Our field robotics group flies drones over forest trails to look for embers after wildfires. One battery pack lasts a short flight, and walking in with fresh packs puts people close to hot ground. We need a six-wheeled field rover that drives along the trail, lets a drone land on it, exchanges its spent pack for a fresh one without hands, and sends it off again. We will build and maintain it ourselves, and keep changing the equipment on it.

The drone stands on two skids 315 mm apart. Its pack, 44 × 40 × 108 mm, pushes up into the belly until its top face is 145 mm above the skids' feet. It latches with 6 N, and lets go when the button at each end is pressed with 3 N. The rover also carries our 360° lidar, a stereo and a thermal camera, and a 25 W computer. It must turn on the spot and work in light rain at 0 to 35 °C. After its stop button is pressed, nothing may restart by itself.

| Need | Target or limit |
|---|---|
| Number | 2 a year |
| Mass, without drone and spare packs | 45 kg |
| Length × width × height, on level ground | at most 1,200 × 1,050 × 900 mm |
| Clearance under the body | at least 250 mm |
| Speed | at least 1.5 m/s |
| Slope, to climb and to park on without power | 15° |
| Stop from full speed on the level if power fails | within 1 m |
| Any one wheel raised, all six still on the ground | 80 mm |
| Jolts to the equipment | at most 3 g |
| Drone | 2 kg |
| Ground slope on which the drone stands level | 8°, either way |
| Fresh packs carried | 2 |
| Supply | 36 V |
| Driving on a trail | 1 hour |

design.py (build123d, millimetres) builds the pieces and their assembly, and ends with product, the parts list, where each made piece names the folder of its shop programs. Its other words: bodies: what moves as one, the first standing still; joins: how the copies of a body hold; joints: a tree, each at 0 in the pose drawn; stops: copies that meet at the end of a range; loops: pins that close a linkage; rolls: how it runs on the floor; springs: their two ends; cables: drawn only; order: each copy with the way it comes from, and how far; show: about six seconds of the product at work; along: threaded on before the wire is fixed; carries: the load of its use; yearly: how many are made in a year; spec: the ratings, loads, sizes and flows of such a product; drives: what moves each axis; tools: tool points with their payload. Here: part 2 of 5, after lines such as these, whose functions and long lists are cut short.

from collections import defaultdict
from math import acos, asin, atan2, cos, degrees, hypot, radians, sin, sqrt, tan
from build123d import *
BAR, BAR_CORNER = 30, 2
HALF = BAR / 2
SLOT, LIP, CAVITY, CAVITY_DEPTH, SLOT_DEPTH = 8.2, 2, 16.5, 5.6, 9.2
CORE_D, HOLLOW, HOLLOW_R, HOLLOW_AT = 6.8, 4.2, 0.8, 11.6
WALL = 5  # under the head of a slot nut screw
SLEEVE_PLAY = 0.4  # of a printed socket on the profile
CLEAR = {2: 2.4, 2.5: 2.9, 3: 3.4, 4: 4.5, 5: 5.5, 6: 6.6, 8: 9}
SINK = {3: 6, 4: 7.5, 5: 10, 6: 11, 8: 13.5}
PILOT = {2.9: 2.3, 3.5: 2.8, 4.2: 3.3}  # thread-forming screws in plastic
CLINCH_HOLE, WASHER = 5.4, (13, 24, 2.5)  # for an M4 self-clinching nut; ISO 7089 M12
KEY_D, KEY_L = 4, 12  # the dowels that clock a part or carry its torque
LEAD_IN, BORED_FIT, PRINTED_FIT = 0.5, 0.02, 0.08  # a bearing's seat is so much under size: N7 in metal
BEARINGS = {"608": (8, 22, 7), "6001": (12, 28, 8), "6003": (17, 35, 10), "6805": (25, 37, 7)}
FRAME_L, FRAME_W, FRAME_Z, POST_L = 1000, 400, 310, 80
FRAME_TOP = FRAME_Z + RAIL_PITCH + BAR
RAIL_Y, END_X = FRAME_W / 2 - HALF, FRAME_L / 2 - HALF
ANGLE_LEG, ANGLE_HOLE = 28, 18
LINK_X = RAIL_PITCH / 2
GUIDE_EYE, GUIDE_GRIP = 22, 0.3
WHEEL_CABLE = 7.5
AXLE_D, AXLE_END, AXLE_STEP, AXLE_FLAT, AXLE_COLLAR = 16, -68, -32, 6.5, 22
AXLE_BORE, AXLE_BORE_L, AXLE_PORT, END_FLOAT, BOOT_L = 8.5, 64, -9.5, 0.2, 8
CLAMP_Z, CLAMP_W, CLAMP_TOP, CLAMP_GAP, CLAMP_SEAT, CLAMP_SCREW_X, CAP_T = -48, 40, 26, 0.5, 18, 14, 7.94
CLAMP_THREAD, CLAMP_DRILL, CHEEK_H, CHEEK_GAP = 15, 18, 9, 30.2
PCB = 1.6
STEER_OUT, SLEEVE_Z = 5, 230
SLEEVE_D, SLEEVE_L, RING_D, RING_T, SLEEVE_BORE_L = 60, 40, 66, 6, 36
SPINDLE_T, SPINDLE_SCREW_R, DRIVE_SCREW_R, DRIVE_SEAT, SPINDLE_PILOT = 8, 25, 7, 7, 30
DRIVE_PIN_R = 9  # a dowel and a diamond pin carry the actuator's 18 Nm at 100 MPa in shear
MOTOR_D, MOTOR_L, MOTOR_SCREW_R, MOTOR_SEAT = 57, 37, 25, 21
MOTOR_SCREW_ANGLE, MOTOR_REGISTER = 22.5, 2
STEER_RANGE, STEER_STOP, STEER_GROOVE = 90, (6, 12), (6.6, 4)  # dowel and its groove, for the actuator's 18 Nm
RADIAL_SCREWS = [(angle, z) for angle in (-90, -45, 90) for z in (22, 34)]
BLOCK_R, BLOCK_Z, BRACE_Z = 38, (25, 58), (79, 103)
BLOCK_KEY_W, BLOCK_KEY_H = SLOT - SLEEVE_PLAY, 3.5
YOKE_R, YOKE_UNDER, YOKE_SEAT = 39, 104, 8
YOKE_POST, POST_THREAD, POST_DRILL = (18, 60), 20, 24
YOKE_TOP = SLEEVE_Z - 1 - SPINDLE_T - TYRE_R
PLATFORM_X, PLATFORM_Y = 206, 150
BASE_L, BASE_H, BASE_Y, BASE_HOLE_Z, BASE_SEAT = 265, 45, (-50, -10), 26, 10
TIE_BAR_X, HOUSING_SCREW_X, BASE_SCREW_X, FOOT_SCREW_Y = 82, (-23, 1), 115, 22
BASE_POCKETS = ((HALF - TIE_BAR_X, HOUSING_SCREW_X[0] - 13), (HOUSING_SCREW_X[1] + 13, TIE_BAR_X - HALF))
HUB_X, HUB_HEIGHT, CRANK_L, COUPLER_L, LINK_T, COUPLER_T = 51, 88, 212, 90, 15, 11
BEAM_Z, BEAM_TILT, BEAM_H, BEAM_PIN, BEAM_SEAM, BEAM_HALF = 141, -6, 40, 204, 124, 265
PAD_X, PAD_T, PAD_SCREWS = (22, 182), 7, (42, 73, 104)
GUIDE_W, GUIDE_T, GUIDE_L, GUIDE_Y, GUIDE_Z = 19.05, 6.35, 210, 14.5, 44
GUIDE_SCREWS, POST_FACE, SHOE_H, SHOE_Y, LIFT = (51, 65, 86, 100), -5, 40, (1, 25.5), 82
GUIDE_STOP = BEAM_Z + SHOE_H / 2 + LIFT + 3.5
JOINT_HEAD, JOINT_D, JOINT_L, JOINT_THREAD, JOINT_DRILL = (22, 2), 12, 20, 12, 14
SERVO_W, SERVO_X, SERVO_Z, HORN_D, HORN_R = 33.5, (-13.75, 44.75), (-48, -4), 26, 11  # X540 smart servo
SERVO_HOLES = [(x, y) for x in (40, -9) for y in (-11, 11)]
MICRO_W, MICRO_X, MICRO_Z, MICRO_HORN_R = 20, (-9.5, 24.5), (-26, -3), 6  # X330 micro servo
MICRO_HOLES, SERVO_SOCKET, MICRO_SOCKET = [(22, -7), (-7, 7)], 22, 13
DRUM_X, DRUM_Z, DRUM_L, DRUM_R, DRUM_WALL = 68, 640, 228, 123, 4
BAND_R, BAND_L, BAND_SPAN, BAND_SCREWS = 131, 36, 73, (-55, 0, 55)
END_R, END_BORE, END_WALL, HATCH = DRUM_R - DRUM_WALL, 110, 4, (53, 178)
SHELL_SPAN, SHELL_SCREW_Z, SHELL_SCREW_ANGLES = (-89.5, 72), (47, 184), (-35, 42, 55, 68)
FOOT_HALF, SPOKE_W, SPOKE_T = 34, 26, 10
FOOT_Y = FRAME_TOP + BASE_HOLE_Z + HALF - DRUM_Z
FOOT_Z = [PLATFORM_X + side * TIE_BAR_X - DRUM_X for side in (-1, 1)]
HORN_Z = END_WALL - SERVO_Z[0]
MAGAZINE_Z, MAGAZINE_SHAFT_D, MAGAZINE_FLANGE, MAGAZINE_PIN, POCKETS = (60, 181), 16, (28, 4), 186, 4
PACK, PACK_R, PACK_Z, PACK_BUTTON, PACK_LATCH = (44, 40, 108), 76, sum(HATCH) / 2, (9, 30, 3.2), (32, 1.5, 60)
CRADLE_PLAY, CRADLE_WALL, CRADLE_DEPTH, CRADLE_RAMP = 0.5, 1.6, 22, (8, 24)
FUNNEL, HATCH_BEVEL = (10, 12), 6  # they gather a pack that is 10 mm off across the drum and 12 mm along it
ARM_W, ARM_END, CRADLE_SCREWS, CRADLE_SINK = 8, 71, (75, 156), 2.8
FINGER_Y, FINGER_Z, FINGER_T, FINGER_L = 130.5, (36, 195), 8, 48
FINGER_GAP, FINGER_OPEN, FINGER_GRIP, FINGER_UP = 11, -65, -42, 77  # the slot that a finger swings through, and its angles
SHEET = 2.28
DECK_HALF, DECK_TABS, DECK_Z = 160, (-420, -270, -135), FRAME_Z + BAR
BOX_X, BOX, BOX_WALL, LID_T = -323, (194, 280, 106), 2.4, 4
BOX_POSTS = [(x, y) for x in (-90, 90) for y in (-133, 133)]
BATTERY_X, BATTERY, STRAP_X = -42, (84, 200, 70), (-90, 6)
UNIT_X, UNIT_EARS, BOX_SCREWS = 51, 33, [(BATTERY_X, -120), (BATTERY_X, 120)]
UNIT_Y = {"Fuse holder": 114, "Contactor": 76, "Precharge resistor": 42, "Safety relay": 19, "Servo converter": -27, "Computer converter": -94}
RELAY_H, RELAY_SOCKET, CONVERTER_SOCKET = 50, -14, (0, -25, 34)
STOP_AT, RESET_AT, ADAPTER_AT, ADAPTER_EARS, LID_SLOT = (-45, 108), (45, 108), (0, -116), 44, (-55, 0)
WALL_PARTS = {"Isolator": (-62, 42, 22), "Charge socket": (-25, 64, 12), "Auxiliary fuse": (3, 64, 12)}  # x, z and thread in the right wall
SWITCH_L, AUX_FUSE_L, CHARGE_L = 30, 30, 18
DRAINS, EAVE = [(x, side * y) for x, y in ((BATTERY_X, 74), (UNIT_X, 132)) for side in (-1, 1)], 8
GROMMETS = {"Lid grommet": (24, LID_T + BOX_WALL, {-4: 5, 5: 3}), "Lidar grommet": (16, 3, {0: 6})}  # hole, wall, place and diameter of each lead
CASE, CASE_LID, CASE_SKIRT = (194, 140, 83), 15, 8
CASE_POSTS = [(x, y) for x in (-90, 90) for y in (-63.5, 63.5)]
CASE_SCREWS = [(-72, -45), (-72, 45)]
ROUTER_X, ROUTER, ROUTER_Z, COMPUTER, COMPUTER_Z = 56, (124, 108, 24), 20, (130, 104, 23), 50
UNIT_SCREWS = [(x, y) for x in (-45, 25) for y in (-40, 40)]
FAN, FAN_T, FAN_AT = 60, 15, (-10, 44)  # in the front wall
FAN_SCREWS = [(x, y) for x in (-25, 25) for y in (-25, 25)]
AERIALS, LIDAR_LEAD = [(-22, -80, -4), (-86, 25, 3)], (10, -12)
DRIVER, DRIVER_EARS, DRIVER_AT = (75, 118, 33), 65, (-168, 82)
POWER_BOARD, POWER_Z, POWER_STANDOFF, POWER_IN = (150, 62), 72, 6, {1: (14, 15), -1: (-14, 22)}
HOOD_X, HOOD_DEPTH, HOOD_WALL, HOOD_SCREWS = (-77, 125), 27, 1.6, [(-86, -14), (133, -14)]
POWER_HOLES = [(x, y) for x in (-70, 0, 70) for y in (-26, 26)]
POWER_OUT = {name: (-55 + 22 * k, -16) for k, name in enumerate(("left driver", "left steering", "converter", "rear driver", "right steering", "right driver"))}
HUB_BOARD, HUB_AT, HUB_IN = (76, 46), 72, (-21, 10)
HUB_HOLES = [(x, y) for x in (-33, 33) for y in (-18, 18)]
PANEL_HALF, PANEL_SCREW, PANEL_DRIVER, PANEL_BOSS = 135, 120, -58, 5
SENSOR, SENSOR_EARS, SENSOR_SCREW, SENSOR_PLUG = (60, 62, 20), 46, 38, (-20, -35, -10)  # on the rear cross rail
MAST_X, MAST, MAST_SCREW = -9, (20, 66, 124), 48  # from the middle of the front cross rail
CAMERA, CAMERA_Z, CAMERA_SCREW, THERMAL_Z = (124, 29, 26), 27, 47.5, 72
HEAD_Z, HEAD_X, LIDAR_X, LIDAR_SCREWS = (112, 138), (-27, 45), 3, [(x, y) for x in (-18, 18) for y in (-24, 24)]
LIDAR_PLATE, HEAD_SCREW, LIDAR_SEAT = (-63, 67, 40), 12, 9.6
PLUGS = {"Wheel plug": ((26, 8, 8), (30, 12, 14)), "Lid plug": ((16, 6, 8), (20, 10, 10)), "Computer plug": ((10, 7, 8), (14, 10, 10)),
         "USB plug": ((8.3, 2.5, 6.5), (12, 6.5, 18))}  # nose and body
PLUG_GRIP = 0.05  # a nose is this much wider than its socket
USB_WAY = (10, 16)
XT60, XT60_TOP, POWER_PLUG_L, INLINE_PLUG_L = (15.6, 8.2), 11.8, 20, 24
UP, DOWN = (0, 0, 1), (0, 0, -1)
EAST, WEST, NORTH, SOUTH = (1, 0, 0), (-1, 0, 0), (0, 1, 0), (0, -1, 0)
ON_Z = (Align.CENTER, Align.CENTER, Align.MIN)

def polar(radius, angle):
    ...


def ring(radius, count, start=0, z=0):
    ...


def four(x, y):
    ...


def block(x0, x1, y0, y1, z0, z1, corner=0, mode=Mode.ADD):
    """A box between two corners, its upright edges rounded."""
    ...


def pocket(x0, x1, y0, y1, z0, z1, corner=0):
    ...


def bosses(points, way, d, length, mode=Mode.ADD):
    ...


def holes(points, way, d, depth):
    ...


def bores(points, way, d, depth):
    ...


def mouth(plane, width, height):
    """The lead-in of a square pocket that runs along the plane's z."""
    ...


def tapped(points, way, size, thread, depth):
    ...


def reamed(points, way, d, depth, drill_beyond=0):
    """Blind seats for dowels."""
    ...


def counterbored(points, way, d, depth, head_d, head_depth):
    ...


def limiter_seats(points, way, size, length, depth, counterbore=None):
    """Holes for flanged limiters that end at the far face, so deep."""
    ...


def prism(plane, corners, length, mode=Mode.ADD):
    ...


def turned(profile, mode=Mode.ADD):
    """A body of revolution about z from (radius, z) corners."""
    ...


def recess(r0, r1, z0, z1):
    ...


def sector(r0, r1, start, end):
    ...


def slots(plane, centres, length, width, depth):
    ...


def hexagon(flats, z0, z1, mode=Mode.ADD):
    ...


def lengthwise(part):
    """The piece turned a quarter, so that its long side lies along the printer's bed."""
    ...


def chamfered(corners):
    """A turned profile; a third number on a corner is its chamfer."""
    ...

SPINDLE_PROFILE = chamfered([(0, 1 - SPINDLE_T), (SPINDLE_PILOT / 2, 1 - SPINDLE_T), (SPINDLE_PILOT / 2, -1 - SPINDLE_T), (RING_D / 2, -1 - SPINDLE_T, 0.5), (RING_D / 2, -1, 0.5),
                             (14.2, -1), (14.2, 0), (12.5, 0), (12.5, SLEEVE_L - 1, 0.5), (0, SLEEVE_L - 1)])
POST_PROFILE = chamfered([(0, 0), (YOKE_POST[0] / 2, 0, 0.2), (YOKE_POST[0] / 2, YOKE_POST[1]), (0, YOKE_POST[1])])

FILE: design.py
def make_steering_spindle():
    under = -1 - SPINDLE_T
    with BuildPart() as spindle:
        turned(SPINDLE_PROFILE)
        counterbored(ring(DRIVE_SCREW_R, 4, 0, under), UP, CLEAR[4], 2 * SLEEVE_L, SINK[4], DRIVE_SEAT - under)
        holes(ring(SPINDLE_SCREW_R, 4, 45, under), UP, 5, SPINDLE_T)
        holes([(0, SPINDLE_SCREW_R, under)], UP, STEER_STOP[0], SPINDLE_T)
        reamed(ring(DRIVE_PIN_R, 2, 45, SLEEVE_L - 1), DOWN, KEY_D, KEY_L / 2)
    return spindle.part


def upright_sockets(z0, z1, entry):
    """A block across both uprights, with a screw through each front wall."""
    block(-LINK_X - HALF - WALL, LINK_X + HALF + WALL, STEER_OUT - HALF - WALL, STEER_OUT + HALF + WALL, z0, z1, 3)
    for x in (-LINK_X, LINK_X):
        pocket(x - HALF - SLEEVE_PLAY / 2, x + HALF + SLEEVE_PLAY / 2, STEER_OUT - HALF, STEER_OUT + HALF + SLEEVE_PLAY, z0, z1)
        mouth(Plane((x, STEER_OUT + SLEEVE_PLAY / 2, z0 if entry == UP else z1), EAST, entry), BAR + SLEEVE_PLAY, BAR + SLEEVE_PLAY)
        limiter_seats([(x, STEER_OUT - HALF - WALL, (z0 + z1) / 2)], NORTH, 6, WALL, WALL)


def make_steering_block():
    """A key in each upright's inner slot carries the tyre's side force over the block's whole height."""
    inner, front = LINK_X - HALF - SLEEVE_PLAY / 2, STEER_OUT - HALF - WALL
    flank = [(BLOCK_KEY_W / 2, RING_T), (BLOCK_KEY_W / 2, BLOCK_Z[1] - 2 * LEAD_IN), (BLOCK_KEY_W / 2 - LEAD_IN, BLOCK_Z[1] - LEAD_IN)]
    key = [(STEER_OUT + y, z) for y, z in flank] + [(STEER_OUT - y, z) for y, z in reversed(flank)]
    with BuildPart() as piece:
        upright_sockets(*BLOCK_Z, DOWN)
        block(-inner, inner, front, STEER_OUT + HALF, RING_T, BLOCK_Z[0])
        for x in (-inner - BLOCK_KEY_H, inner):
            prism(Plane.YZ.offset(x), key, BLOCK_KEY_H)
        bosses([(0, 0, RING_T)], UP, 2 * BLOCK_R, BLOCK_Z[1] - RING_T)
        bores([(0, 0, RING_T)], UP, SLEEVE_D + 0.3, BLOCK_Z[1])
        for angle, z in RADIAL_SCREWS:
            counterbored([(*polar(BLOCK_R + 2, angle), z)], (*polar(-1, angle), 0), CLEAR[4], 12, 8, 6)
    return piece.part


def make_steering_brace():
    with BuildPart() as brace:
        upright_sockets(0, BRACE_Z[1] - BRACE_Z[0], UP)
        pocket(-33, 33, STEER_OUT - 12, STEER_OUT + 12, 0, BRACE_Z[1], 6)
    return brace.part


def make_wheel_yoke():
    """The origin is the wheel's centre; the arm comes down on its inner side, round the post that the clamp is screwed to."""
    arm, heel = -CLAMP_Z - HALF, -CLAMP_Z + HALF
    tenon, shoulder = HALF, CLAMP_TOP + CHEEK_H + 0.5
    with BuildPart() as yoke:
        half = [(tenon, CLAMP_TOP), (tenon, shoulder), (CLAMP_W / 2, shoulder), (YOKE_R, YOKE_UNDER - 20), (YOKE_R, YOKE_TOP)]
        prism(Plane.XZ.offset(-heel), half + [(-x, z) for x, z in reversed(half)], BAR)
        prism(Plane.XY.offset(YOKE_UNDER), [(-YOKE_R, arm), (-YOKE_R, -YOKE_R, YOKE_R - 4), (YOKE_R, -YOKE_R, YOKE_R - 4), (YOKE_R, arm)], YOKE_TOP - YOKE_UNDER)
        prism(Plane.YZ.offset(-YOKE_R), [(heel, YOKE_TOP), (heel - 12, YOKE_TOP), (heel, YOKE_TOP - 12)], 2 * YOKE_R, Mode.SUBTRACT)
        bosses([(0, 0, YOKE_TOP)], UP, SPINDLE_PILOT - 0.4, 1.6)
        limiter_seats(ring(SPINDLE_SCREW_R, 4, 45, YOKE_UNDER), UP, 5, YOKE_SEAT, YOKE_TOP - YOKE_UNDER)
        bores([(0, -CLAMP_Z, CLAMP_TOP)], UP, YOKE_POST[0] + 0.2, YOKE_POST[1])
    return yoke.part


def make_yoke_post():
    """Bonded into the yoke with epoxy. The clamp's M8 draws metal on metal: at 12 kN the joint stays shut to 34 Nm, and the print bears 3 MPa."""
    with BuildPart() as post:
        turned(POST_PROFILE)
        tapped([(0, 0, 0)], UP, 8, POST_THREAD, POST_DRILL)
    return post.part


def make_steering_motor():
    with BuildPart() as motor:
        turned([(15.2, 0), (MOTOR_D / 2, 0), (MOTOR_D / 2, MOTOR_L - 8), (MOTOR_D / 2 - 1, MOTOR_L - 8), (MOTOR_D / 2 - 1, MOTOR_L, 2), (0, MOTOR_L), (0, 10), (15.2, 10)])
        holes(ring(MOTOR_SCREW_R, 4, MOTOR_SCREW_ANGLE), UP, 3, 8)
        pocket(-8, 8, 2, 10, MOTOR_L - 5, MOTOR_L)  # power and CAN socket
    return motor.part


def make_steering_output():
    with BuildPart() as output:
        bosses([(0, 0, -1)], UP, 30.3, 10.95)
        holes(ring(DRIVE_SCREW_R, 4, 0, -1), UP, 4, 10)
        holes(ring(DRIVE_PIN_R, 2, 45, -1), UP, KEY_D + 0.02, KEY_L / 2 + 1)
    return output.part


# ======================================================================== swap platform

JOINT_PROFILE = chamfered([(0, -JOINT_HEAD[1]), (JOINT_HEAD[0] / 2, -JOINT_HEAD[1]), (JOINT_HEAD[0] / 2, 0), (JOINT_D / 2 + 0.04, 0), (JOINT_D / 2 + 0.04, JOINT_L, 0.5),
                           (4, JOINT_L), (4, JOINT_L + BEARINGS["608"][2] - 0.02, 0.3), (0, JOINT_L + BEARINGS["608"][2] - 0.02)])
MAGAZINE_SEAT = DRUM_L - SPOKE_T
MAGAZINE_SHAFT_PROFILE = chamfered([(0, HORN_Z), (MAGAZINE_FLANGE[0] / 2, HORN_Z), (MAGAZINE_FLANGE[0] / 2, HORN_Z + MAGAZINE_FLANGE[1]), (MAGAZINE_SHAFT_D / 2, HORN_Z + MAGAZINE_FLANGE[1]),
                                    (MAGAZINE_SHAFT_D / 2, MAGAZINE_SEAT, 0.5), (6, MAGAZINE_SEAT), (6, MAGAZINE_SEAT + 8, 0.5), (0, MAGAZINE_SEAT + 8)])


def make_base_beam():
    with BuildPart() as beam:
        block(-BASE_L / 2, BASE_L / 2, *BASE_Y, 0, BASE_H, 2)
        depth = BASE_Y[1] - BASE_Y[0]
        for size, places in ((8, (-TIE_BAR_X, TIE_BAR_X)), (6, HOUSING_SCREW_X)):
            limiter_seats([(x, BASE_Y[0], BASE_HOLE_Z) for x in places], NORTH, size, BASE_SEAT, depth, 18)
        counterbored([(side * BASE_SCREW_X, PLATFORM_Y - RAIL_Y, BASE_H) for side in (-1, 1)], DOWN, CLEAR[6], BASE_H, 12, BASE_H - WALL)
        prism(Plane.YZ.offset(-BASE_L / 2), [(BASE_Y[0], BASE_HOLE_Z - 0.8), (BASE_Y[0] + 0.8, BASE_HOLE_Z), (BASE_Y[0], BASE_HOLE_Z + 0.8)], BASE_L, Mode.SUBTRACT)
        for x0, x1 in BASE_POCKETS:
            pocket(x0, x1, BASE_Y[0] + 5, BASE_Y[1] - 5, 0, BASE_H - 5, 3)
    return beam.part


def make_servo_housing():
    shelf, back, face = BASE_HOLE_Z + HALF, 52, -SERVO_Z[1]
    with BuildPart() as housing:
        block(-TIE_BAR_X + HALF + 0.2, TIE_BAR_X - HALF - 0.2, BASE_Y[1], 10, 8, shelf)
        block(-73, 73, 1, back, shelf, HUB_HEIGHT + 19, 2)
        block(-14, 14, 1, SHOE_Y[1], shelf, BEAM_Z - SHOE_H / 2)
        block(-14, 14, POST_FACE, 1, shelf, HUB_HEIGHT + 24)
        pocket(-29, 29, SHOE_Y[1] + 2, back, shelf, BEAM_Z)
        pocket(-GUIDE_W / 2 - 0.2, GUIDE_W / 2 + 0.2, GUIDE_Y, GUIDE_Y + GUIDE_T + 0.4, GUIDE_Z, BEAM_Z)
        holes([(0, POST_FACE, z) for z in GUIDE_SCREWS], NORTH, CLEAR[4], GUIDE_Y - POST_FACE)
        holes([(x, BASE_Y[1], BASE_HOLE_Z) for x in HOUSING_SCREW_X], NORTH, 7, 14)
        for x0, x1 in BASE_POCKETS:
            pocket(x0 + 4, x1 - 4, BASE_Y[1], 5, 13, shelf - 5)
        for x in (-HUB_X, HUB_X):
            pocket(x - SERVO_W / 2 - 0.25, x + SERVO_W / 2 + 0.25, face, back, HUB_HEIGHT - SERVO_X[1] - 0.25, HUB_HEIGHT - SERVO_X[0] + 0.25)
            mouth(Plane((x, back, HUB_HEIGHT - sum(SERVO_X) / 2), EAST, SOUTH), SERVO_W + 0.5, SERVO_X[1] - SERVO_X[0] + 0.5)
            holes([(x, 0, HUB_HEIGHT)], NORTH, HORN_D + 2, face)
            holes([(x + y, 0, HUB_HEIGHT - down) for down, y in SERVO_HOLES[:2]], NORTH, CLEAR[2.5], face)
            pocket(x - 7, x + 7, 0, face, shelf + 3, shelf + 16)
    return housing.part


def make_guide_bar():
    with BuildPart() as bar:
        block(-GUIDE_W / 2, GUIDE_W / 2, 0, GUIDE_T, 0, GUIDE_L)
        holes([(0, 0, z - GUIDE_Z) for z in (*GUIDE_SCREWS, GUIDE_STOP)], NORTH, 4, GUIDE_T)
    return bar.part


def make_guide_shoe():
    with BuildPart() as shoe:
        block(-16, 16, *SHOE_Y, -SHOE_H / 2, SHOE_H / 2, 2)
        pocket(-GUIDE_W / 2 - 0.2, GUIDE_W / 2 + 0.2, GUIDE_Y - 0.2, GUIDE_Y + GUIDE_T + 0.2, -SHOE_H / 2, SHOE_H / 2)
        mouth(Plane((0, GUIDE_Y + GUIDE_T / 2, -SHOE_H / 2), EAST, UP), GUIDE_W + 0.4, GUIDE_T + 0.4)
        counterbored([(0, SHOE_Y[1], 0)], SOUTH, JOINT_D, BAR, JOINT_HEAD[0] + 0.6, SHOE_Y[1] - JOINT_L + LINK_T - BEARINGS["608"][2])
    return shoe.part


def dog_bone(length, r0, r1, w0, w1, thickness):
    """Two eyes joined by a tapered bar."""
    with BuildSketch() as shape:
        Circle(r0)
        with Locations((length, 0)):
            Circle(r1)
        Polygon((0, -w0 / 2), (length, -w1 / 2), (length, w1 / 2), (0, w0 / 2), align=None)
        fillet([v for v in shape.vertices() if 0 < v.X < length and abs(v.Y) > 1], 12)
    extrude(shape.sketch, thickness, dir=UP)


def bearing_608_seat(x, top):
    _, outside, width = BEARINGS["608"]
    holes([(x, 0, top)], DOWN, 17, top)
    bores([(x, 0, top)], DOWN, outside - PRINTED_FIT, width)


def make_crank():
    with BuildPart() as crank:
        dog_bone(CRANK_L, 21, 19, 36, 28, LINK_T)
        chamfer(crank.faces().sort_by(Axis.Z)[-1].edges(), 1.5)
        prism(Plane.XY.offset(LINK_T - 4), [(30, -10, 5), (CRANK_L - 28, -7, 5), (CRANK_L - 28, 7, 5), (30, 10, 5)], 4, Mode.SUBTRACT)
        holes([(0, 0, LINK_T)], DOWN, 30, 3)
        holes(ring(HORN_R, 8), UP, CLEAR[2.5], LINK_T)
        holes([(0, 0, 0)], UP, 9, LINK_T)
        bores([(CRANK_L, 0, 0)], UP, JOINT_D, LINK_T)
    return crank.part


def make_coupler():
    with BuildPart() as coupler:
        dog_bone(COUPLER_L, 19, 19, 28, 28, COUPLER_T)
        chamfer(coupler.faces().sort_by(Axis.Z)[-1].edges(), 1.5)
        slots(Plane.XY.offset(COUPLER_T - 4), [(COUPLER_L / 2, 0)], 54, 13, 4)
        for x in (0, COUPLER_L):
            bearing_608_seat(x, COUPLER_T)
    return coupler.part


def make_beam_middle():
    with BuildPart() as beam:
        block(-BEAM_SEAM, BEAM_SEAM, -BEAM_H / 2, BEAM_H / 2, 0, LINK_T)
        bearing_608_seat(0, LINK_T)
        holes([(side * x, 0, 0) for x in PAD_SCREWS for side in (-1, 1)], UP, PILOT[4.2], LINK_T)
    return beam.part


def make_beam_arm():
    half, top = BEAM_H / 2, LINK_T + PAD_T
    with BuildPart() as arm:
        prism(Plane.XY.offset(LINK_T), [(PAD_X[0], -half, 15), (PAD_X[1], -half, 15), (PAD_X[1], half, 15), (PAD_X[0], half, 15)], PAD_T)
        chamfer(arm.faces().sort_by(Axis.Z)[-1].edges(), 1.5)
        prism(Plane.XY, [(BEAM_SEAM, -half), (BEAM_HALF, -half, 15), (BEAM_HALF, half, 15), (BEAM_SEAM, half)], LINK_T)
        prism(Plane.XZ.offset(-half), [(BEAM_SEAM - 0.8, top), (BEAM_SEAM, top - 0.8), (BEAM_SEAM + 0.8, top)], BEAM_H, Mode.SUBTRACT)
        holes([(x, 0, LINK_T) for x in PAD_SCREWS], UP, CLEAR[4], PAD_T)
        bores([(BEAM_PIN, 0, 0)], UP, JOINT_D, LINK_T)
        holes([(BEAM_HALF - 21, 0, 0)], UP, 5, LINK_T)
    return arm.part


def make_joint_pin():
    with BuildPart() as pin:
        turned(JOINT_PROFILE)
        tapped([(0, 0, JOINT_PROFILE[-1][1])], DOWN, 5, JOINT_THREAD, JOINT_DRILL)
    return pin.part


def drum_end(z0, z1, foot, screw_z, finger_z, away):
    """The rim of an end plate, with its foot, the pilot holes for the shells, the seat of a finger's servo and the finger's slot."""
    seat = FINGER_Y - MICRO_W / 2
    back = FINGER_T / 2 - MICRO_Z[0]
    ends = sorted(finger_z + away * x for x in MICRO_X)
    ends = (z0, ends[1]) if away < 0 else (ends[0], z1)
    bosses([(0, 0, z0)], UP, 2 * END_R, z1 - z0)
    block(-FOOT_HALF, FOOT_HALF, FOOT_Y, -END_BORE, *((z0, foot + HALF) if away < 0 else (foot - HALF, z1)))
    block(FINGER_T / 2 - MICRO_Z[1], back + 4, END_BORE, seat, *ends)
    block(back, back + 4, seat, seat + MICRO_W, *ends)
    edge = z1 if away < 0 else z0
    pocket(-FINGER_GAP / 2, FINGER_GAP / 2, END_BORE - 2, END_R, *sorted((edge, finger_z + 8 * away)))
    prism(Plane.YZ.offset(-back - 4), [(END_BORE - 3, edge), (seat, edge), (seat, edge + away * HATCH_BEVEL)], 2 * (back + 4), Mode.SUBTRACT)
    holes([(back, FINGER_Y + away * y, finger_z + away * x) for x, y in MICRO_HOLES], EAST, CLEAR[2], 4)
    holes([(back, FINGER_Y, finger_z + away * MICRO_SOCKET)], EAST, 10, 4)
    holes([(side * FOOT_SCREW_Y, FOOT_Y, foot) for side in (-1, 1)], NORTH, 7, 14)
    for angle in SHELL_SCREW_ANGLES:
        for turn in (angle, 180 - angle):
            holes([(*polar(END_R + 1, turn), screw_z)], (*polar(-1, turn), 0), PILOT[2.9], 12)


def make_drive_plate():
    with BuildPart() as plate:
        drum_end(0, HATCH[0], FOOT_Z[0], SHELL_SCREW_Z[0], FINGER_Z[0], -1)
        holes([(0, 0, END_WALL)], UP, 2 * END_BORE, HATCH[0] - END_WALL)
        holes([(0, 0, HATCH[0])], UP, 2 * END_R, BAR)
        turned([(END_BORE, 12), (END_R - END_WALL, 12), (END_R - END_WALL, BAND_L), (END_BORE, BAND_L + 6)], Mode.SUBTRACT)
        half = SERVO_W / 2 + 0.25
        block(-half - 3, half + 3, -SERVO_X[1] - 3.25, -SERVO_X[0] + 3.25, END_WALL, 24, 3)
        pocket(-half, half, -SERVO_X[1] - 0.25, -SERVO_X[0] + 0.25, END_WALL, 24)
        holes([(y, -x, 0) for x, y in SERVO_HOLES], UP, CLEAR[2.5], END_WALL)
        holes([(0, -SERVO_SOCKET, 0)], UP, 16, END_WALL)
        holes([(*polar(68, angle), 0) for angle in (-30, 30, 90, 150, 210)], UP, 56, END_WALL)
        for side in (0, 180):
            holes([(*polar((END_R + END_BORE) / 2, side + angle), 0) for angle in BAND_SCREWS], UP, PILOT[2.9], 10)
    return lengthwise(plate.part)


def make_spoke_plate():
    _, outside, width = BEARINGS["6001"]
    with BuildPart() as plate:
        drum_end(HATCH[1], DRUM_L, FOOT_Z[1], SHELL_SCREW_Z[1], FINGER_Z[1], 1)
        holes([(0, 0, HATCH[1])], UP, 2 * END_BORE, MAGAZINE_SEAT - HATCH[1])
        with BuildSketch(Plane.XY.offset(MAGAZINE_SEAT)):
            Circle(END_BORE - 4)
            for angle in (55, 125):
                Rectangle(2 * END_R, SPOKE_W, rotation=angle, mode=Mode.SUBTRACT)
            Circle(32, mode=Mode.SUBTRACT)
            Polygon((-10, 0), (40, 40), (80, END_R), (-10, END_R), align=None, mode=Mode.SUBTRACT)  # web under the finger's servo
        extrude(amount=SPOKE_T, mode=Mode.SUBTRACT)
        holes([(0, 0, MAGAZINE_SEAT)], UP, outside - 6, SPOKE_T)
        bores([(0, 0, MAGAZINE_SEAT)], UP, outside - PRINTED_FIT, width)
    return lengthwise(plate.part)


def make_right_drum_shell():
    with BuildPart() as shell:
        extrude(Pos(0, 0, BAND_L) * sector(END_R, DRUM_R, *SHELL_SPAN), DRUM_L - BAND_L, dir=UP)
        for angle, flat in zip(SHELL_SPAN, (0.2, -1)):  # a flat on each long edge squares the shell on the printer
            pocket(0, DRUM_R, DRUM_R * sin(radians(angle)) + flat, 2 * DRUM_R * sin(radians(angle)), BAND_L, DRUM_L)
        pocket(0, FOOT_HALF + 0.5, FOOT_Y, 0, BAND_L, FOOT_Z[0] + HALF + 0.5)
        pocket(0, FOOT_HALF + 0.5, FOOT_Y, 0, FOOT_Z[1] - HALF - 0.5, DRUM_L)
        for angle in SHELL_SCREW_ANGLES:
            counterbored([(*polar(DRUM_R + 1, angle), z) for z in SHELL_SCREW_Z], (*polar(-1, angle), 0), 3.2, 6, 6, 3)
    return lengthwise(shell.part)


def make_left_drum_shell():
    with BuildPart() as shell:
        add(mirror(make_right_drum_shell(), Plane.XZ, mode=Mode.PRIVATE))
    return shell.part


def make_drum_band():
    with BuildPart() as band:
        extrude(sector(END_R + 0.2, BAND_R, -BAND_SPAN, BAND_SPAN), BAND_L, dir=UP)
        extrude(sector(END_BORE - 2, BAND_R, -BAND_SPAN, BAND_SPAN), 3, dir=DOWN)
        extrude(sector(END_R + 0.2, BAND_R - 3, 3 - BAND_SPAN, BAND_SPAN - 3), BAND_L - 3, dir=UP, mode=Mode.SUBTRACT)
        holes([(*polar((END_R + END_BORE) / 2, angle), 0) for angle in BAND_SCREWS], DOWN, 3.2, 3)
    return lengthwise(band.part)


def make_magazine():
    """A hub with four arms, each of which carries a cradle."""
    z0, z1 = MAGAZINE_Z
    arm = [(1.5, 12), (1.5, ARM_END - 14), (ARM_W / 2, ARM_END - 10), (ARM_W / 2, ARM_END)]
    with BuildPart() as magazine:
        bosses([(0, 0, z0)], UP, 26, MAGAZINE_PIN + 8 - z0)
        for k in range(POCKETS):
            angle = k * 360 / POCKETS
            prism(Plane.XY.rotated((0, 0, angle - 90)).offset(z0), arm + [(-x, y) for x, y in reversed(arm)], z1 - z0)
            holes([(*polar(ARM_END, angle), z) for z in CRADLE_SCREWS], (*polar(-1, angle), 0), PILOT[2.9], 9)
        bores([(0, 0, z0)], UP, MAGAZINE_SHAFT_D + 0.2, DRUM_L)
        counterbored([(0, 14, MAGAZINE_PIN)], SOUTH, CLEAR[4], 28, 8, 2)
    return magazine.part


def make_pack_cradle():
    """An open trough whose sides and ends funnel a pack to its place. The origin is on the drum's axis."""
    z0, z1 = HATCH[0] - 2, HATCH[1] + 2
    side, key, throat = PACK[0] / 2 + CRADLE_PLAY, ARM_W / 2 + 0.2, PACK_R + CRADLE_DEPTH
    lip, brim = side + FUNNEL[0], throat + FUNNEL[1]
    half = [(key, ARM_END), (key, ARM_END - 1.5), (key + 3, ARM_END - 1.5), (key + 6, PACK_R - 3), (side + CRADLE_WALL, PACK_R - 2), (side + CRADLE_WALL, throat - 0.5),
            (lip + CRADLE_WALL, brim - 0.5), (lip + CRADLE_WALL, brim), (lip, brim), (side, throat), (side, PACK_R)]
    foot, crest = (PACK_R + height for height in CRADLE_RAMP)
    with BuildPart() as cradle:
        prism(Plane.XY.offset(z0), half + [(-x, y) for x, y in reversed(half)], z1 - z0)
        for end, inward in ((z0, 1), (z1, -1)):
            face = PACK_Z - inward * (PACK[2] / 2 + CRADLE_PLAY)
            prism(Plane.YZ.offset(-side), [(PACK_R, end), (crest, end), (crest, end + inward * CRADLE_WALL), (foot, face), (PACK_R, face)], 2 * side)
            pocket(-2 * side, 2 * side, crest, brim, *sorted((end, end + 3 * inward)))  # runs under the end plate's rim
        pocket(-FINGER_GAP / 2, FINGER_GAP / 2, PACK_R + 2, brim, z0, z1)
        counterbored([(0, PACK_R, z) for z in CRADLE_SCREWS], SOUTH, 3.2, PACK_R - ARM_END, 6, CRADLE_SINK)
        holes([(x, PACK_R, PACK_Z + z) for x, z in four(side - 6, 20)], SOUTH, 8, 4)  # drains
    return cradle.part


def make_magazine_shaft():
    with BuildPart() as shaft:
        turned(MAGAZINE_SHAFT_PROFILE)
        holes(ring(HORN_R, 4, 0, HORN_Z), UP, CLEAR[2.5], MAGAZINE_FLANGE[1])
        holes([(0, MAGAZINE_SHAFT_D, MAGAZINE_PIN)], SOUTH, 4, 2 * MAGAZINE_SHAFT_D)
    return shaft.part


def make_gripper_finger():
    with BuildPart() as finger:
        prism(Plane.XY, [(-9, -9, 8), (26, -8, 10), (FINGER_L - 7, -15.5, 2), (FINGER_L, -15.5, 1.5), (FINGER_L, -10, 2), (8, 10, 12), (-9, 10, 8)], FINGER_T)
        holes(ring(MICRO_HORN_R, 2), UP, CLEAR[2], FINGER_T)
    return finger.part


def make_drone_pack():
    (width, height, length), (low, high, sunk), (catch, proud, latch_l) = PACK, PACK_BUTTON, PACK_LATCH
    with BuildPart() as pack:
        block(-width / 2, width / 2, 0, height, -length / 2, length / 2, 3)
        for side in (-1, 1):
            prism(Plane.XY.offset(-latch_l / 2), [(side * width / 2, catch), (side * (width / 2 + proud), catch), (side * width / 2, catch + 5)], latch_l)
            pocket(-FINGER_GAP / 2, FINGER_GAP / 2, low, high, *sorted((side * length / 2, side * (length / 2 - sunk))))  # the button, pressed in
        for x in (-9, -3, 3, 9):
            pocket(x - 1.5, x + 1.5, height - 2, height, -8, 8)  # contacts
    return pack.part


def servo_case(width, x, z, horn_d, front, back, size, socket):
    block(*x, -width / 2, width / 2, *z, 3)
    holes([(0, 0, z[1])], DOWN, horn_d + 0.1, 3.05)
    if front:
        holes([(*point, z[1]) for point in front], DOWN, size, 6)
    holes([(*point, z[0]) for point in back], UP, size, 6)
    pocket(socket - 2, socket + 2, -5, 5, z[0], z[0] + 4)


def make_servo():
    with BuildPart() as servo:
        servo_case(SERVO_W, SERVO_X, SERVO_Z, HORN_D, SERVO_HOLES[:2], SERVO_HOLES, 2.5, SERVO_SOCKET)
    return servo.part


def make_servo_horn():
    with BuildPart() as horn:
        bosses([(0, 0, 0)], DOWN, HORN_D, 3 - SERVO_Z[1])
        holes(ring(HORN_R, 8), DOWN, 2.5, 5.5)
    return horn.part


def make_micro_servo():
    with BuildPart() as servo:
        servo_case(MICRO_W, MICRO_X, MICRO_Z, 16, [], MICRO_HOLES, 2, MICRO_SOCKET)
    return servo.part


def make_micro_servo_horn():
    with BuildPart() as horn:
        bosses([(0, 0, 0)], DOWN, 16, 3 - MICRO_Z[1])
        holes(ring(MICRO_HORN_R, 2), DOWN, 2, 5)
    return horn.part


# ======================================================================== deck, boxes, boards and mast

UNIT_HOLES = [(UNIT_X + side * UNIT_EARS, y) for y in UNIT_Y.values() for side in (-1, 1)]
DRIVER_HOLES = [(DRIVER_AT[0], a * DRIVER_AT[1] + b * DRIVER_EARS) for a in (-1, 1) for b in (-1, 1)]
DECK_NUTS = [(BOX_X + x, y) for x, y in UNIT_HOLES + BOX_SCREWS] + DRIVER_HOLES
DECK_SCREWS = [(x, side * RAIL_Y) for x in DECK_TABS for side in (-1, 1)]
DECK_WINDOWS = [(BOX_X + BATTERY_X, y, 66) for y in (-74, 0, 74)] + [(DRIVER_AT[0], side * DRIVER_AT[1], 70) for side in (-1, 1)] + [(BOX_X + UNIT_X, y, 44) for y in range(-120, 121, 60)]
LIDAR_PLATE_OUTLINE = [(LIDAR_PLATE[0], -LIDAR_PLATE[2], 6), (LIDAR_PLATE[1], -LIDAR_PLATE[2], 6), (LIDAR_PLATE[1], LIDAR_PLATE[2], 6), (LIDAR_PLATE[0], LIDAR_PLATE[2], 6)]


def deck_outline():
    edge = []
    for x in DECK_TABS:
        edge += [(x - 20, DECK_HALF, 3), (x - 20, RAIL_Y + 12, 3), (x + 20, RAIL_Y + 12, 3), (x + 20, DECK_HALF, 3)]
    edge = edge[1:-1]
    return [(x, -y, radius) for x, y, radius in edge] + edge[::-1]


def make_deck():
    with BuildPart() as deck:
        prism(Plane.XY, deck_outline(), SHEET)
        holes([(x, y, 0) for x, y in DECK_SCREWS], UP, CLEAR[6], SHEET)
        holes([(x, y, 0) for x, y in DECK_NUTS], UP, CLINCH_HOLE, SHEET)
        for x, y, d in DECK_WINDOWS:
            holes([(x, y, 0)], UP, d, SHEET)
    return deck.part


def pillars(points, side, height):
    with Locations(*points):
        Box(side, side, height, align=ON_Z)


def open_box(size, posts):
    """Walls, floor and corner posts for the lid's screws."""
    x, y, height = size[0] / 2, size[1] / 2, size[2]
    block(-x, x, -y, y, 0, height, 5)
    pocket(BOX_WALL - x, x - BOX_WALL, BOX_WALL - y, y - BOX_WALL, BOX_WALL, height)
    pillars(posts, 10, height)
    holes([(*post, height) for post in posts], DOWN, PILOT[3.5], 14)


def make_battery_box():
    end, top = BOX[0] / 2, BOX_WALL + BATTERY[2]
    x, y = BATTERY[0] / 2 + 0.3, BATTERY[1] / 2 + 0.3
    with BuildPart() as box:
        open_box(BOX, BOX_POSTS)
        block(BATTERY_X - x - 2.5, BATTERY_X + x + 2.5, -y - 2.5, y + 2.5, BOX_WALL, 20)
        pillars([(strap, 0) for strap in STRAP_X], 10, top - 0.3)
        pocket(BATTERY_X - x, BATTERY_X + x, -y, y, BOX_WALL, top)
        holes([(strap, 0, top) for strap in STRAP_X], DOWN, PILOT[3.5], 14)
        holes([(*point, 0) for point in UNIT_HOLES + BOX_SCREWS], UP, CLEAR[4], BOX_WALL)
        board = [(end - 6, y, POWER_Z + z) for y, z in POWER_HOLES]
        bosses(board, EAST, 7, 6 + POWER_STANDOFF)
        holes(board, EAST, PILOT[2.9], 6 + POWER_STANDOFF)
        slots(Plane.YZ.offset(end - BOX_WALL), [(side * 104, 84) for side in (-1, 1)], 40, 18, BOX_WALL)  # cable ways
        hood = [(end, y, POWER_Z + z) for y, z in HOOD_SCREWS]
        bosses(hood, WEST, 7, 7.5)
        holes(hood, WEST, PILOT[2.9], 7.5)
        for x, z, size in WALL_PARTS.values():
            holes([(x, BOX[1] / 2, z)], SOUTH, size + 0.3, BOX_WALL)
        holes([(*drain, 0) for drain in DRAINS], UP, 8, BOX_WALL)
    return lengthwise(box.part)

def make_power_hood():
    """Closes in the power board and its main leads, under the lid's eave; only the outlets' plugs come through."""
    (x0, x1), half, top = HOOD_X, POWER_BOARD[1] / 2 + 1, HOOD_DEPTH + HOOD_WALL
    with BuildPart() as hood:
        block(x0 - HOOD_WALL, x1 + HOOD_WALL, -half - HOOD_WALL, half + HOOD_WALL, 0, top, 2)
        for x, y in HOOD_SCREWS:
            block(x - 8, x + 8, y - 7, y + 7, 0, 3, 1)
            holes([(x, y, 0)], UP, CLEAR[3], 3)
        pocket(x0, x1, -half, half, 0, HOOD_DEPTH)
        for x, y in POWER_OUT.values():
            pocket(x - XT60[0] / 2 - 0.4, x + XT60[0] / 2 + 0.4, y - XT60[1] / 2 - 0.4, y + XT60[1] / 2 + 0.4, HOOD_DEPTH, top)
        for x in (x0, x1 - 8):
            pocket(x, x + 8, -half - HOOD_WALL, -half, 0, 2)  # drains
    return hood.part


def make_battery_strap():
    with BuildPart() as strap:
        block(STRAP_X[0] - 3.8, STRAP_X[1] + 6, -12, 12, 0, 5, 3)
        holes([(x, 0, 0) for x in STRAP_X], UP, 3.8, 5)
    return strap.part


def make_battery_lid():
    with BuildPart() as lid:
        block(-BOX[0] / 2, BOX[0] / 2 + EAVE, -BOX[1] / 2, BOX[1] / 2, -LID_T, 0, 5)
        holes([(*point, 0) for point in BOX_POSTS + CASE_SCREWS], DOWN, 3.8, LID_T)
        holes([(ROUTER_X + x, y, 0) for x, y in UNIT_SCREWS], DOWN, CLEAR[3], LID_T)
        holes([(*STOP_AT, 0), (*RESET_AT, 0)], DOWN, 22.3, LID_T)  # 22 mm panel holes
        ears = [(ADAPTER_AT[0] + side * ADAPTER_EARS, ADAPTER_AT[1], 0) for side in (-1, 1)]
        bosses(ears, DOWN, 8, 2 * LID_T)
        holes(ears, DOWN, PILOT[2.9], 2 * LID_T)
        holes([(*LID_SLOT, 0)], DOWN, GROMMETS["Lid grommet"][0], LID_T)
    return lengthwise(lid.part)


def scuppers(end, side, wall, floor):
    """Rain leaves through the front and the right wall, level with the floor"""
    for y in (-52, 52):
        pocket(-end, wall - end, y - 5, y + 5, floor, floor + 3)
    pocket(65, 75, side - wall, side, floor, floor + 3)


def make_computer_box():
    end, side = CASE[0] / 2, CASE[1] / 2
    with BuildPart() as box:
        open_box(CASE, CASE_POSTS)
        stands = [(ROUTER_X + x, y, 0) for x, y in UNIT_SCREWS]
        pillars(stands, 9, ROUTER_Z)
        holes(stands, UP, CLEAR[3], ROUTER_Z)
        pillars(CASE_SCREWS, 9, 14)
        holes([(*point, 0) for point in CASE_SCREWS], UP, PILOT[3.5], 14)
        holes([(*LID_SLOT, 0)], UP, GROMMETS["Lid grommet"][0], BOX_WALL)
        pocket(end - BOX_WALL, end, -ROUTER[1] / 2 - 1, ROUTER[1] / 2 + 1, ROUTER_Z - 1, CASE[2])
        for wall in (Plane.XZ.offset(side - BOX_WALL), Plane.XZ.offset(-side)):
            slots(wall, [(47, 45), (47, 60)], 34, 8, BOX_WALL)
            prism(wall, [(-50, 42, 4), (2, 42, 4), (2, 62, 4), (-8, 70, 4), (-50, 70, 4)], BOX_WALL, Mode.SUBTRACT)
            slots(wall, [(-72, 58)], 24, 20, BOX_WALL)
        for z in range(-24, 25, 6):  # the fan's grille
            slots(Plane.YZ.offset(-end), [(FAN_AT[0], FAN_AT[1] + z)], 2 * sqrt((FAN / 2 - 2) ** 2 - z ** 2), 4, BOX_WALL)
        holes([(-end, FAN_AT[0] + y, FAN_AT[1] + z) for y, z in FAN_SCREWS], EAST, CLEAR[4], BOX_WALL)
        scuppers(end, side, BOX_WALL, BOX_WALL)
    return box.part


def make_computer_lid():
    x, y = CASE[0] / 2 + 0.3, CASE[1] / 2 + 0.3
    hang = CASE[2] - COMPUTER_Z - COMPUTER[2]
    with BuildPart() as lid:
        block(-x - 2.4, x + 2.4, -y - 2.4, y + 2.4, -CASE_SKIRT, CASE_LID, 5)
        pocket(-x, x, -y, y, -CASE_SKIRT, 0, 3)
        pocket(2 - x, x - 2, 2 - y, y - 2, 3, CASE_LID, 3)
        pocket(x - 6, x + 2.4, 2 - y, y - 2, 7, CASE_LID)  # the tray's rear end is open down to a sill
        scuppers(x + 2.4, y + 2.4, 4.4, 3)
        ax, ay, az = AERIALS[0]
        block(ax - 9, ax + 9, ay - 8, -y - 1, -CASE_SKIRT, az, 2)
        hangers = [(ROUTER_X + a, b, -hang) for a, b in UNIT_SCREWS]
        bosses(hangers, UP, 9, hang)
        holes(hangers, UP, CLEAR[3], hang + 3)
        holes([(*post, 0) for post in CASE_POSTS], UP, 3.8, 3)
        holes([aerial for aerial in AERIALS], DOWN, 6.5, 4)
        holes([(*LIDAR_LEAD, 0)], UP, *GROMMETS["Lidar grommet"][:2])
    return lid.part


def make_rear_panel():
    half = (FRAME_TOP - FRAME_Z) / 2 - 2
    with BuildPart() as panel:
        block(-PANEL_HALF, PANEL_HALF, -half, half, 0, WALL, 6)
        pocket(12, 28, -30, 30, 0, WALL, 5)
        pocket(PANEL_DRIVER - 50, PANEL_DRIVER + 50, -28, 28, 0, WALL, 8)
        holes([(x, y, 0) for x, y in four(PANEL_SCREW, LINK_X)], UP, CLEAR[6], WALL)
        board = [(HUB_AT + x, y, 0) for x, y in HUB_HOLES]
        bosses(board, UP, 7, WALL + PANEL_BOSS)
        holes(board, UP, PILOT[2.9], WALL + PANEL_BOSS)
        holes([(PANEL_DRIVER + side * DRIVER_EARS, 0, 0) for side in (-1, 1)], UP, CLEAR[4], WALL)
    return panel.part


def circuit_board(size, screws):
    block(-size[0] / 2, size[0] / 2, -size[1] / 2, size[1] / 2, 0, PCB)
    holes([(x, y, 0) for x, y in screws], UP, 3.2, PCB)


def make_power_board():
    with BuildPart() as board:
        circuit_board(POWER_BOARD, POWER_HOLES)
    return board.part


def make_servo_hub_board():
    with BuildPart() as board:
        circuit_board(HUB_BOARD, HUB_HOLES)
    return board.part


def make_mast():
    front, back = MAST_X - MAST[0] / 2, MAST_X + MAST[0] / 2
    with BuildPart() as mast:
        block(front - CAMERA[2] - 2, HALF + 3, -64, 64, 0, WALL, 4)
        block(front - CAMERA[2] - 2, front, -64, 64, WALL, CAMERA_Z - CAMERA[1] / 2 - 0.5, 4)
        block(front, front + 5, -58, 58, WALL, CAMERA_Z + CAMERA[1] / 2)
        block(front, back, -MAST[1] / 2, MAST[1] / 2, WALL, MAST[2], 2)
        for y in (-MAST[1] / 2, MAST[1] / 2 - 8):  # gussets
            prism(Plane.XZ.offset(-y - 8), [(back - 2, WALL), (HALF + 2, WALL), (back - 2, 30)], 8)
        for z in (THERMAL_Z - 20, THERMAL_Z + 14):
            block(front - 12, front + 2, -MAST[1] / 2, MAST[1] / 2, z, z + 6, 2)
        pocket(front + 5, back, 8 - MAST[1] / 2, MAST[1] / 2 - 8, 14, HEAD_Z[0] - 6)
        holes([(0, side * MAST_SCREW, 0) for side in (-1, 1)], UP, CLEAR[6], WALL)
        holes([(front, side * CAMERA_SCREW, CAMERA_Z) for side in (-1, 1)], EAST, CLEAR[4], 5)  # camera: two M4, 95 apart
        holes([(front, side * 9, THERMAL_Z) for side in (-1, 1)], EAST, CLEAR[3], 5)
        for z in (CAMERA_Z, THERMAL_Z):  # for a USB plug's body, 12.4 x 8.5 at most
            pocket(front, front + 5, -USB_WAY[0] / 2, USB_WAY[0] / 2, z - USB_WAY[1] / 2, z + USB_WAY[1] / 2)
        holes([(front, side * HEAD_SCREW, HEAD_Z[0] + 6) for side in (-1, 1)], EAST, PILOT[3.5], 15)
    return mast.part


def make_mast_head():
    front, (z0, z1) = MAST_X - MAST[0] / 2, HEAD_Z
    with BuildPart() as head:
        prism(Plane.XZ.offset(-37), [(HEAD_X[0], z1), (HEAD_X[0], z0, 3), (HEAD_X[1] - 22, z0, 6), (HEAD_X[1], z1 - 9, 3), (HEAD_X[1], z1)], 74)
        pocket(front, front + MAST[0] + 0.4, -MAST[1] / 2 - 0.2, MAST[1] / 2 + 0.2, z0, MAST[2])
        counterbored([(LIDAR_X + x, y, z0) for x, y in LIDAR_SCREWS], UP, CLEAR[3], z1 - z0, 6.4, z1 - z0 - LIDAR_SEAT)
        holes([(HEAD_X[0], side * HEAD_SCREW, z0 + 6) for side in (-1, 1)], EAST, 3.8, front - HEAD_X[0])
    return head.part


def make_lidar_plate():
    with BuildPart() as plate:
        prism(Plane.XY, LIDAR_PLATE_OUTLINE, SHEET)
        holes([(x, y, 0) for x, y in LIDAR_SCREWS], UP, CLEAR[3], SHEET)  # lidar: four M3 on 36 x 48
    return plate.part


# ======================================================================== bought units

PANEL_NUTS = {12: (15, 3), 22: (28, 5)}
USB_SOCKET = Plane((0, 0, 0), NORTH, DOWN)
TERMINAL_PITCH, TERMINAL_Y, TERMINAL_TOP = 40, DRIVER[0] / 2 - 7, 28


def plug_nose(name, plane, mode=Mode.SUBTRACT):
    """The socket for a plug, or its nose: keyed by a cut corner, behind the plane."""
    length, width, depth = PLUGS[name][0]
    x, y, key = length / 2, (width + (PLUG_GRIP if mode == Mode.ADD else 0)) / 2, width / 3
    prism(plane.offset(-depth), [(-x, -y), (x, -y), (x, y - key), (x - key, y), (-x, y)], depth, mode)


def make_plug(name):
    length, width, height = PLUGS[name][1]
    with BuildPart() as plug:
        block(-length / 2, length / 2, -width / 2, width / 2, 0, height, 2)
        plug_nose(name, Plane.XY, Mode.ADD)
    return plug.part


def make_xt_plug(size, length):
    x, y, key = size[0] / 2, size[1] / 2, 2.7
    with BuildPart() as plug:
        prism(Plane.XY, [(x, -y), (x, y), (key - x, y), (-x, y - key), (-x, key - y), (key - x, -y)], length)
    return plug.part


def make_grommet(name):
    hole, wall, leads = GROMMETS[name]
    with BuildPart() as grommet:
        turned([(0, -wall), (hole / 2 + 0.1, -wall), (hole / 2 + 0.1, 0), (hole / 2 + 2.5, 0), (hole / 2 + 2.5, 2), (hole / 2 - 2, 6), (0, 6)])
        for y, d in leads.items():
            holes([(0, y, -wall)], UP, d - GUIDE_GRIP, wall + 6)
    return grommet.part


def make_fan():
    with BuildPart() as fan:
        block(-FAN / 2, FAN / 2, -FAN / 2, FAN / 2, 0, FAN_T, 4)
        recess(13, FAN / 2 - 1.5, 0, FAN_T)
        with Locations((0, 0, FAN_T / 2)), PolarLocations(20.5, 7):
            Box(18, 14, 1, rotation=(40, 0, 0))
        holes([(x, y, 0) for x, y in FAN_SCREWS], UP, CLEAR[4], FAN_T)
    return fan.part


def make_lidar():
    with BuildPart() as lidar:
        block(-32.5, 32.5, -32.5, 32.5, 0, 30, 5)
        turned([(0, 30), (31, 30), (27, 37), (0, 37)])
        for x in range(-24, 25, 6):
            for side in (-1, 1):
                pocket(x - 1.5, x + 1.5, side * 29, side * 33, 6, 28)
        bosses([(32, 0, 16)], EAST, 11, 18)
        bosses([(46, 0, 16)], EAST, 15, 36)  # M12 plug
        holes([(x, y, 0) for x, y in LIDAR_SCREWS], UP, 3, 6)
    return lidar.part


def make_lidar_dome():
    with BuildPart() as dome:
        turned([(0, 37), (25, 37), (19, 60, 17), (0, 60)])
    return dome.part


def make_depth_camera():
    with BuildPart() as camera:
        block(-CAMERA[0] / 2, CAMERA[0] / 2, -CAMERA[1] / 2, CAMERA[1] / 2, 0, CAMERA[2], 11)
        holes([(x, 0, CAMERA[2]) for x in (-47.5, -12, 12, 47.5)], DOWN, 11, 1.5)
        holes([(side * CAMERA_SCREW, 0, 0) for side in (-1, 1)], UP, 4, 7)
        plug_nose("USB plug", USB_SOCKET)
    return camera.part


def make_thermal_camera():
    with BuildPart() as camera:
        block(-13, 13, -11, 11, 0, 11, 2)
        bosses([(0, 0, 11)], UP, 14, 6)
        holes([(side * 9, 0, 0) for side in (-1, 1)], UP, 3, 6.5)
        plug_nose("USB plug", USB_SOCKET)
    return camera.part


def make_rear_sensor():
    """Hangs below its two screws, so that its plug clears the cross rail."""
    (width, height, depth), (x, y, z) = SENSOR, SENSOR_PLUG
    with BuildPart() as sensor:
        block(-SENSOR_EARS, SENSOR_EARS, -12, 12, 0, WALL, 4)
        block(-width / 2, width / 2, 12 - height, 12, 0, depth, 4)
        bosses([(x, y, 0)], DOWN, 8, -z)
        holes([(side * SENSOR_SCREW, 0, 0) for side in (-1, 1)], UP, CLEAR[6], WALL)
    return sensor.part


def make_aerial():
    with BuildPart() as aerial:
        turned([(0, -11), (3, -11), (3, 0), (5, 0), (5, 22), (4.5, 24), (4, 80, 3), (0, 80)])
    return aerial.part


def make_battery():
    with BuildPart() as battery:
        block(-BATTERY[0] / 2, BATTERY[0] / 2, -BATTERY[1] / 2, BATTERY[1] / 2, 0, BATTERY[2], 4)
        block(-8, 8, 76, 92, BATTERY[2], BATTERY[2] + 8)  # main and charge plugs
    return battery.part


def eared_unit(length, width, height, ears, hole):
    """A housing on a flange with a screw hole at each end."""
    block(-ears - 5, ears + 5, -width / 2, width / 2, 0, 3, 3)
    block(-length / 2, length / 2, -width / 2, width / 2, 3, height, 2)
    holes([(side * ears, 0, 0) for side in (-1, 1)], UP, hole, 3)


def make_fuse_holder():
    with BuildPart() as holder:
        eared_unit(54, 24, 22, UNIT_EARS, CLEAR[4])
        bosses([(side * 15, 0, 22) for side in (-1, 1)], UP, 8, 6)
    return holder.part


def make_contactor():
    with BuildPart() as contactor:
        eared_unit(50, 46, 14, UNIT_EARS, CLEAR[4])
        bosses([(0, 0, 14)], UP, 44, 34)
        bosses([(side * 12, 0, 48) for side in (-1, 1)], UP, 8, 8)
    return contactor.part


def make_precharge_resistor():
    with BuildPart() as resistor:
        eared_unit(50, 16, 15, UNIT_EARS, CLEAR[4])
        bosses([(side * 20, 0, 15) for side in (-1, 1)], UP, 4, 4)
    return resistor.part


def make_safety_relay():
    with BuildPart() as relay:
        eared_unit(54, 22, RELAY_H, UNIT_EARS, CLEAR[4])
        block(1, 25, -6, 6, RELAY_H, RELAY_H + 6)  # terminals
        plug_nose("Lid plug", Plane((RELAY_SOCKET, 0, RELAY_H)))
    return relay.part


def make_converter(plugged=False):
    with BuildPart() as converter:
        eared_unit(54, 66, 30, UNIT_EARS, CLEAR[4])
        for x in range(-20, 21, 8):
            pocket(x - 2, x + 2, -33, 33, 22, 30)
        for side in (-1, 1):
            block(-10, 10, side * 20, side * 30, 22, CONVERTER_SOCKET[2])  # terminals
        if plugged:
            plug_nose("Computer plug", Plane(CONVERTER_SOCKET))
    return converter.part


def make_motor_driver():
    width, length, height = DRIVER
    with BuildPart() as driver:
        eared_unit(length, width, height, DRIVER_EARS, CLEAR[4])
        pocket(-length / 2, length / 2, width / 2 - 14, width / 2, 18, height)
        for x in (-TERMINAL_PITCH, 0, TERMINAL_PITCH):  # the terminals for supply and CAN, between the wheels' sockets
            block(x - 15, x + 15, TERMINAL_Y - 6, TERMINAL_Y + 6, 18, TERMINAL_TOP)
            if x:
                plug_nose("Wheel plug", Plane((x, TERMINAL_Y, TERMINAL_TOP)))
        for y in range(-30, 19, 8):
            pocket(-length / 2, length / 2, y - 2, y + 2, height - 5, height)
    return driver.part


def make_bus_adapter():
    with BuildPart() as adapter:
        eared_unit(74, 34, 18, ADAPTER_EARS, 3.2)
        bosses([(x, 0, 18) for x in (-24, 0, 24)], UP, 10, 4)
    return adapter.part


def make_router():
    with BuildPart() as router:
        block(-ROUTER[0] / 2, ROUTER[0] / 2, -ROUTER[1] / 2, ROUTER[1] / 2, 0, ROUTER[2], 4)
        for y in (-30, -10, 10, 30):
            pocket(ROUTER[0] / 2 - 8, ROUTER[0] / 2, y - 7, y + 7, 6, 18)
        holes([(x, y, 0) for x, y in UNIT_SCREWS], UP, 3, 8)
    return router.part


def make_computer():
    length, width, height = COMPUTER
    with BuildPart() as computer:
        block(-length / 2, length / 2, -width / 2, width / 2, 0, height, 4)
        for y in range(-30, 31, 6):
            pocket(-length / 2, length / 2, y - 1.5, y + 1.5, height - 5, height)
        for y in (-36, -18, 18, 36):
            pocket(length / 2 - 8, length / 2, y - 6.5, y + 6.5, 4, 11)
        for y in range(-42, 43, 21):
            pocket(-length / 2, 8 - length / 2, y - 6.5, y + 6.5, 4, 11)
        bosses([(LIDAR_LEAD[0] - ROUTER_X, LIDAR_LEAD[1], height - 5)], UP, 12, 9)  # M12 socket
        holes([(x, y, height) for x, y in UNIT_SCREWS], DOWN, 3, 9)
    return computer.part


def panel_switch():
    """The body under a 22 mm panel hole, with its collar."""
    turned([(0, -SWITCH_L), (11, -SWITCH_L), (11, 0), (14.5, 0), (14.5, 7), (0, 7)])


def make_stop_button():
    with BuildPart() as button:
        panel_switch()
        turned([(0, 7), (9, 7), (9, 16), (20, 16), (20, 28, 8), (0, 28)])
    return button.part


def make_reset_button():
    with BuildPart() as button:
        panel_switch()
        turned([(0, 7), (11, 7), (11, 10, 1), (0, 10)])
    return button.part


def make_isolator():
    with BuildPart() as isolator:
        panel_switch()
        block(-20, 20, -4, 4, 7, 22, 3)
    return isolator.part


def make_auxiliary_fuse():
    with BuildPart() as holder:
        turned([(0, -AUX_FUSE_L), (6, -AUX_FUSE_L), (6, 0), (7.5, 0), (7.5, 3), (6, 3), (6, 11, 1), (0, 11)])
    return holder.part


def make_charge_socket():
    with BuildPart() as socket:
        turned([(0, -CHARGE_L), (6, -CHARGE_L), (6, 0), (7.5, 0), (7.5, 8, 1), (0, 8)])
    return socket.part


def make_panel_nut(d):
    flats, height = PANEL_NUTS[d]
    with BuildPart() as nut:
        hexagon(flats, 0, height)
        holes([(0, 0, 0)], UP, d, height)
    return nut.part


def make_axle_boot():
    """Caps the axle's end and grips the cable's sheath."""
    with BuildPart() as boot:
        grip = WHEEL_CABLE / 2 - 0.3
        turned([(AXLE_D / 2 - 0.3, 4), (AXLE_D / 2 - 0.3, 0), (grip, 0), (grip, -BOOT_L), (grip + 1.5, -BOOT_L), (grip + 2.3, -2.5), (9.7, -1.5), (9.7, 4)])
    return boot.part


def make_port_grommet():
    inner_end, seat = (AXLE_BORE - AXLE_COLLAR) / 2 - 0.5, AXLE_BORE / 2
    with BuildPart() as grommet:
        turned([(seat - 0.7, inner_end), (seat + 0.1, inner_end), (seat + 0.1, 0), (seat + 1.5, 0), (seat + 1.5, 1.2), (seat - 0.7, 1.2)])
    return grommet.part


def make_corner_bracket():
    with BuildPart() as bracket:
        prism(Plane.XY.offset(-14), [(0, 0), (ANGLE_LEG, 0), (ANGLE_LEG, WALL), (WALL, ANGLE_LEG), (0, ANGLE_LEG)], 28)
        pocket(WALL, ANGLE_LEG, WALL, ANGLE_LEG, -11, 11)
        holes([(ANGLE_HOLE, 0, 0)], NORTH, CLEAR[6], WALL)
        holes([(0, ANGLE_HOLE, 0)], EAST, CLEAR[6], WALL)
    return bracket.part


def make_end_cap():
    with BuildPart() as cap:
        block(-HALF, HALF, -HALF, HALF, 0, 3, BAR_CORNER)
        bosses([(0, 0, 0)], DOWN, CORE_D + 0.04, 8)
    return cap.part


def make_cable_tie():
    with BuildPart() as tie:
        block(-HALF - 1.2, HALF + 8.2, -HALF - 1.2, HALF + 1.2, -2.4, 2.4, 3.2)
        block(HALF + 1, HALF + 7, HALF, HALF + 5, -3.5, 3.5)
        pocket(-HALF, HALF + 7, -HALF, HALF, -4, 4, BAR_CORNER)
    return tie.part


# ======================================================================== standard parts

def make_slot_nut():
    """Hammer nut: drops through the slot and turns a quarter. The origin is on the profile's face."""
    with BuildPart() as nut:
        turned([(3, -0.5), (3.9, -0.5), (3.9, -LIP), (7.9, -LIP), (7.9, -5.2), (6.3, -6.8), (3, -6.8)])
        block(-3.9, 3.9, -8, 8, -7, 0, mode=Mode.INTERSECT)
    return nut.part


def shank(d, length):
    tip = min(0.12 * d, 0.6)
    return [(0, -length), (d / 2 - tip, -length), (d / 2, tip - length), (d / 2, 0)]


def make_cap_screw(d, length):
    head, key = {2: (3.8, 1.5), 2.5: (4.5, 2), 3: (5.5, 2.5), 4: (7, 3), 5: (8.5, 4), 6: (10, 5), 8: (13, 6)}[d]
    with BuildPart() as screw:
        turned(shank(d, length) + [(head / 2, 0), (head / 2, 0.9 * d), (head / 2 - 0.1 * d, d), (0, d)])
        hexagon(key, 0.45 * d, d, Mode.SUBTRACT)
    return screw.part
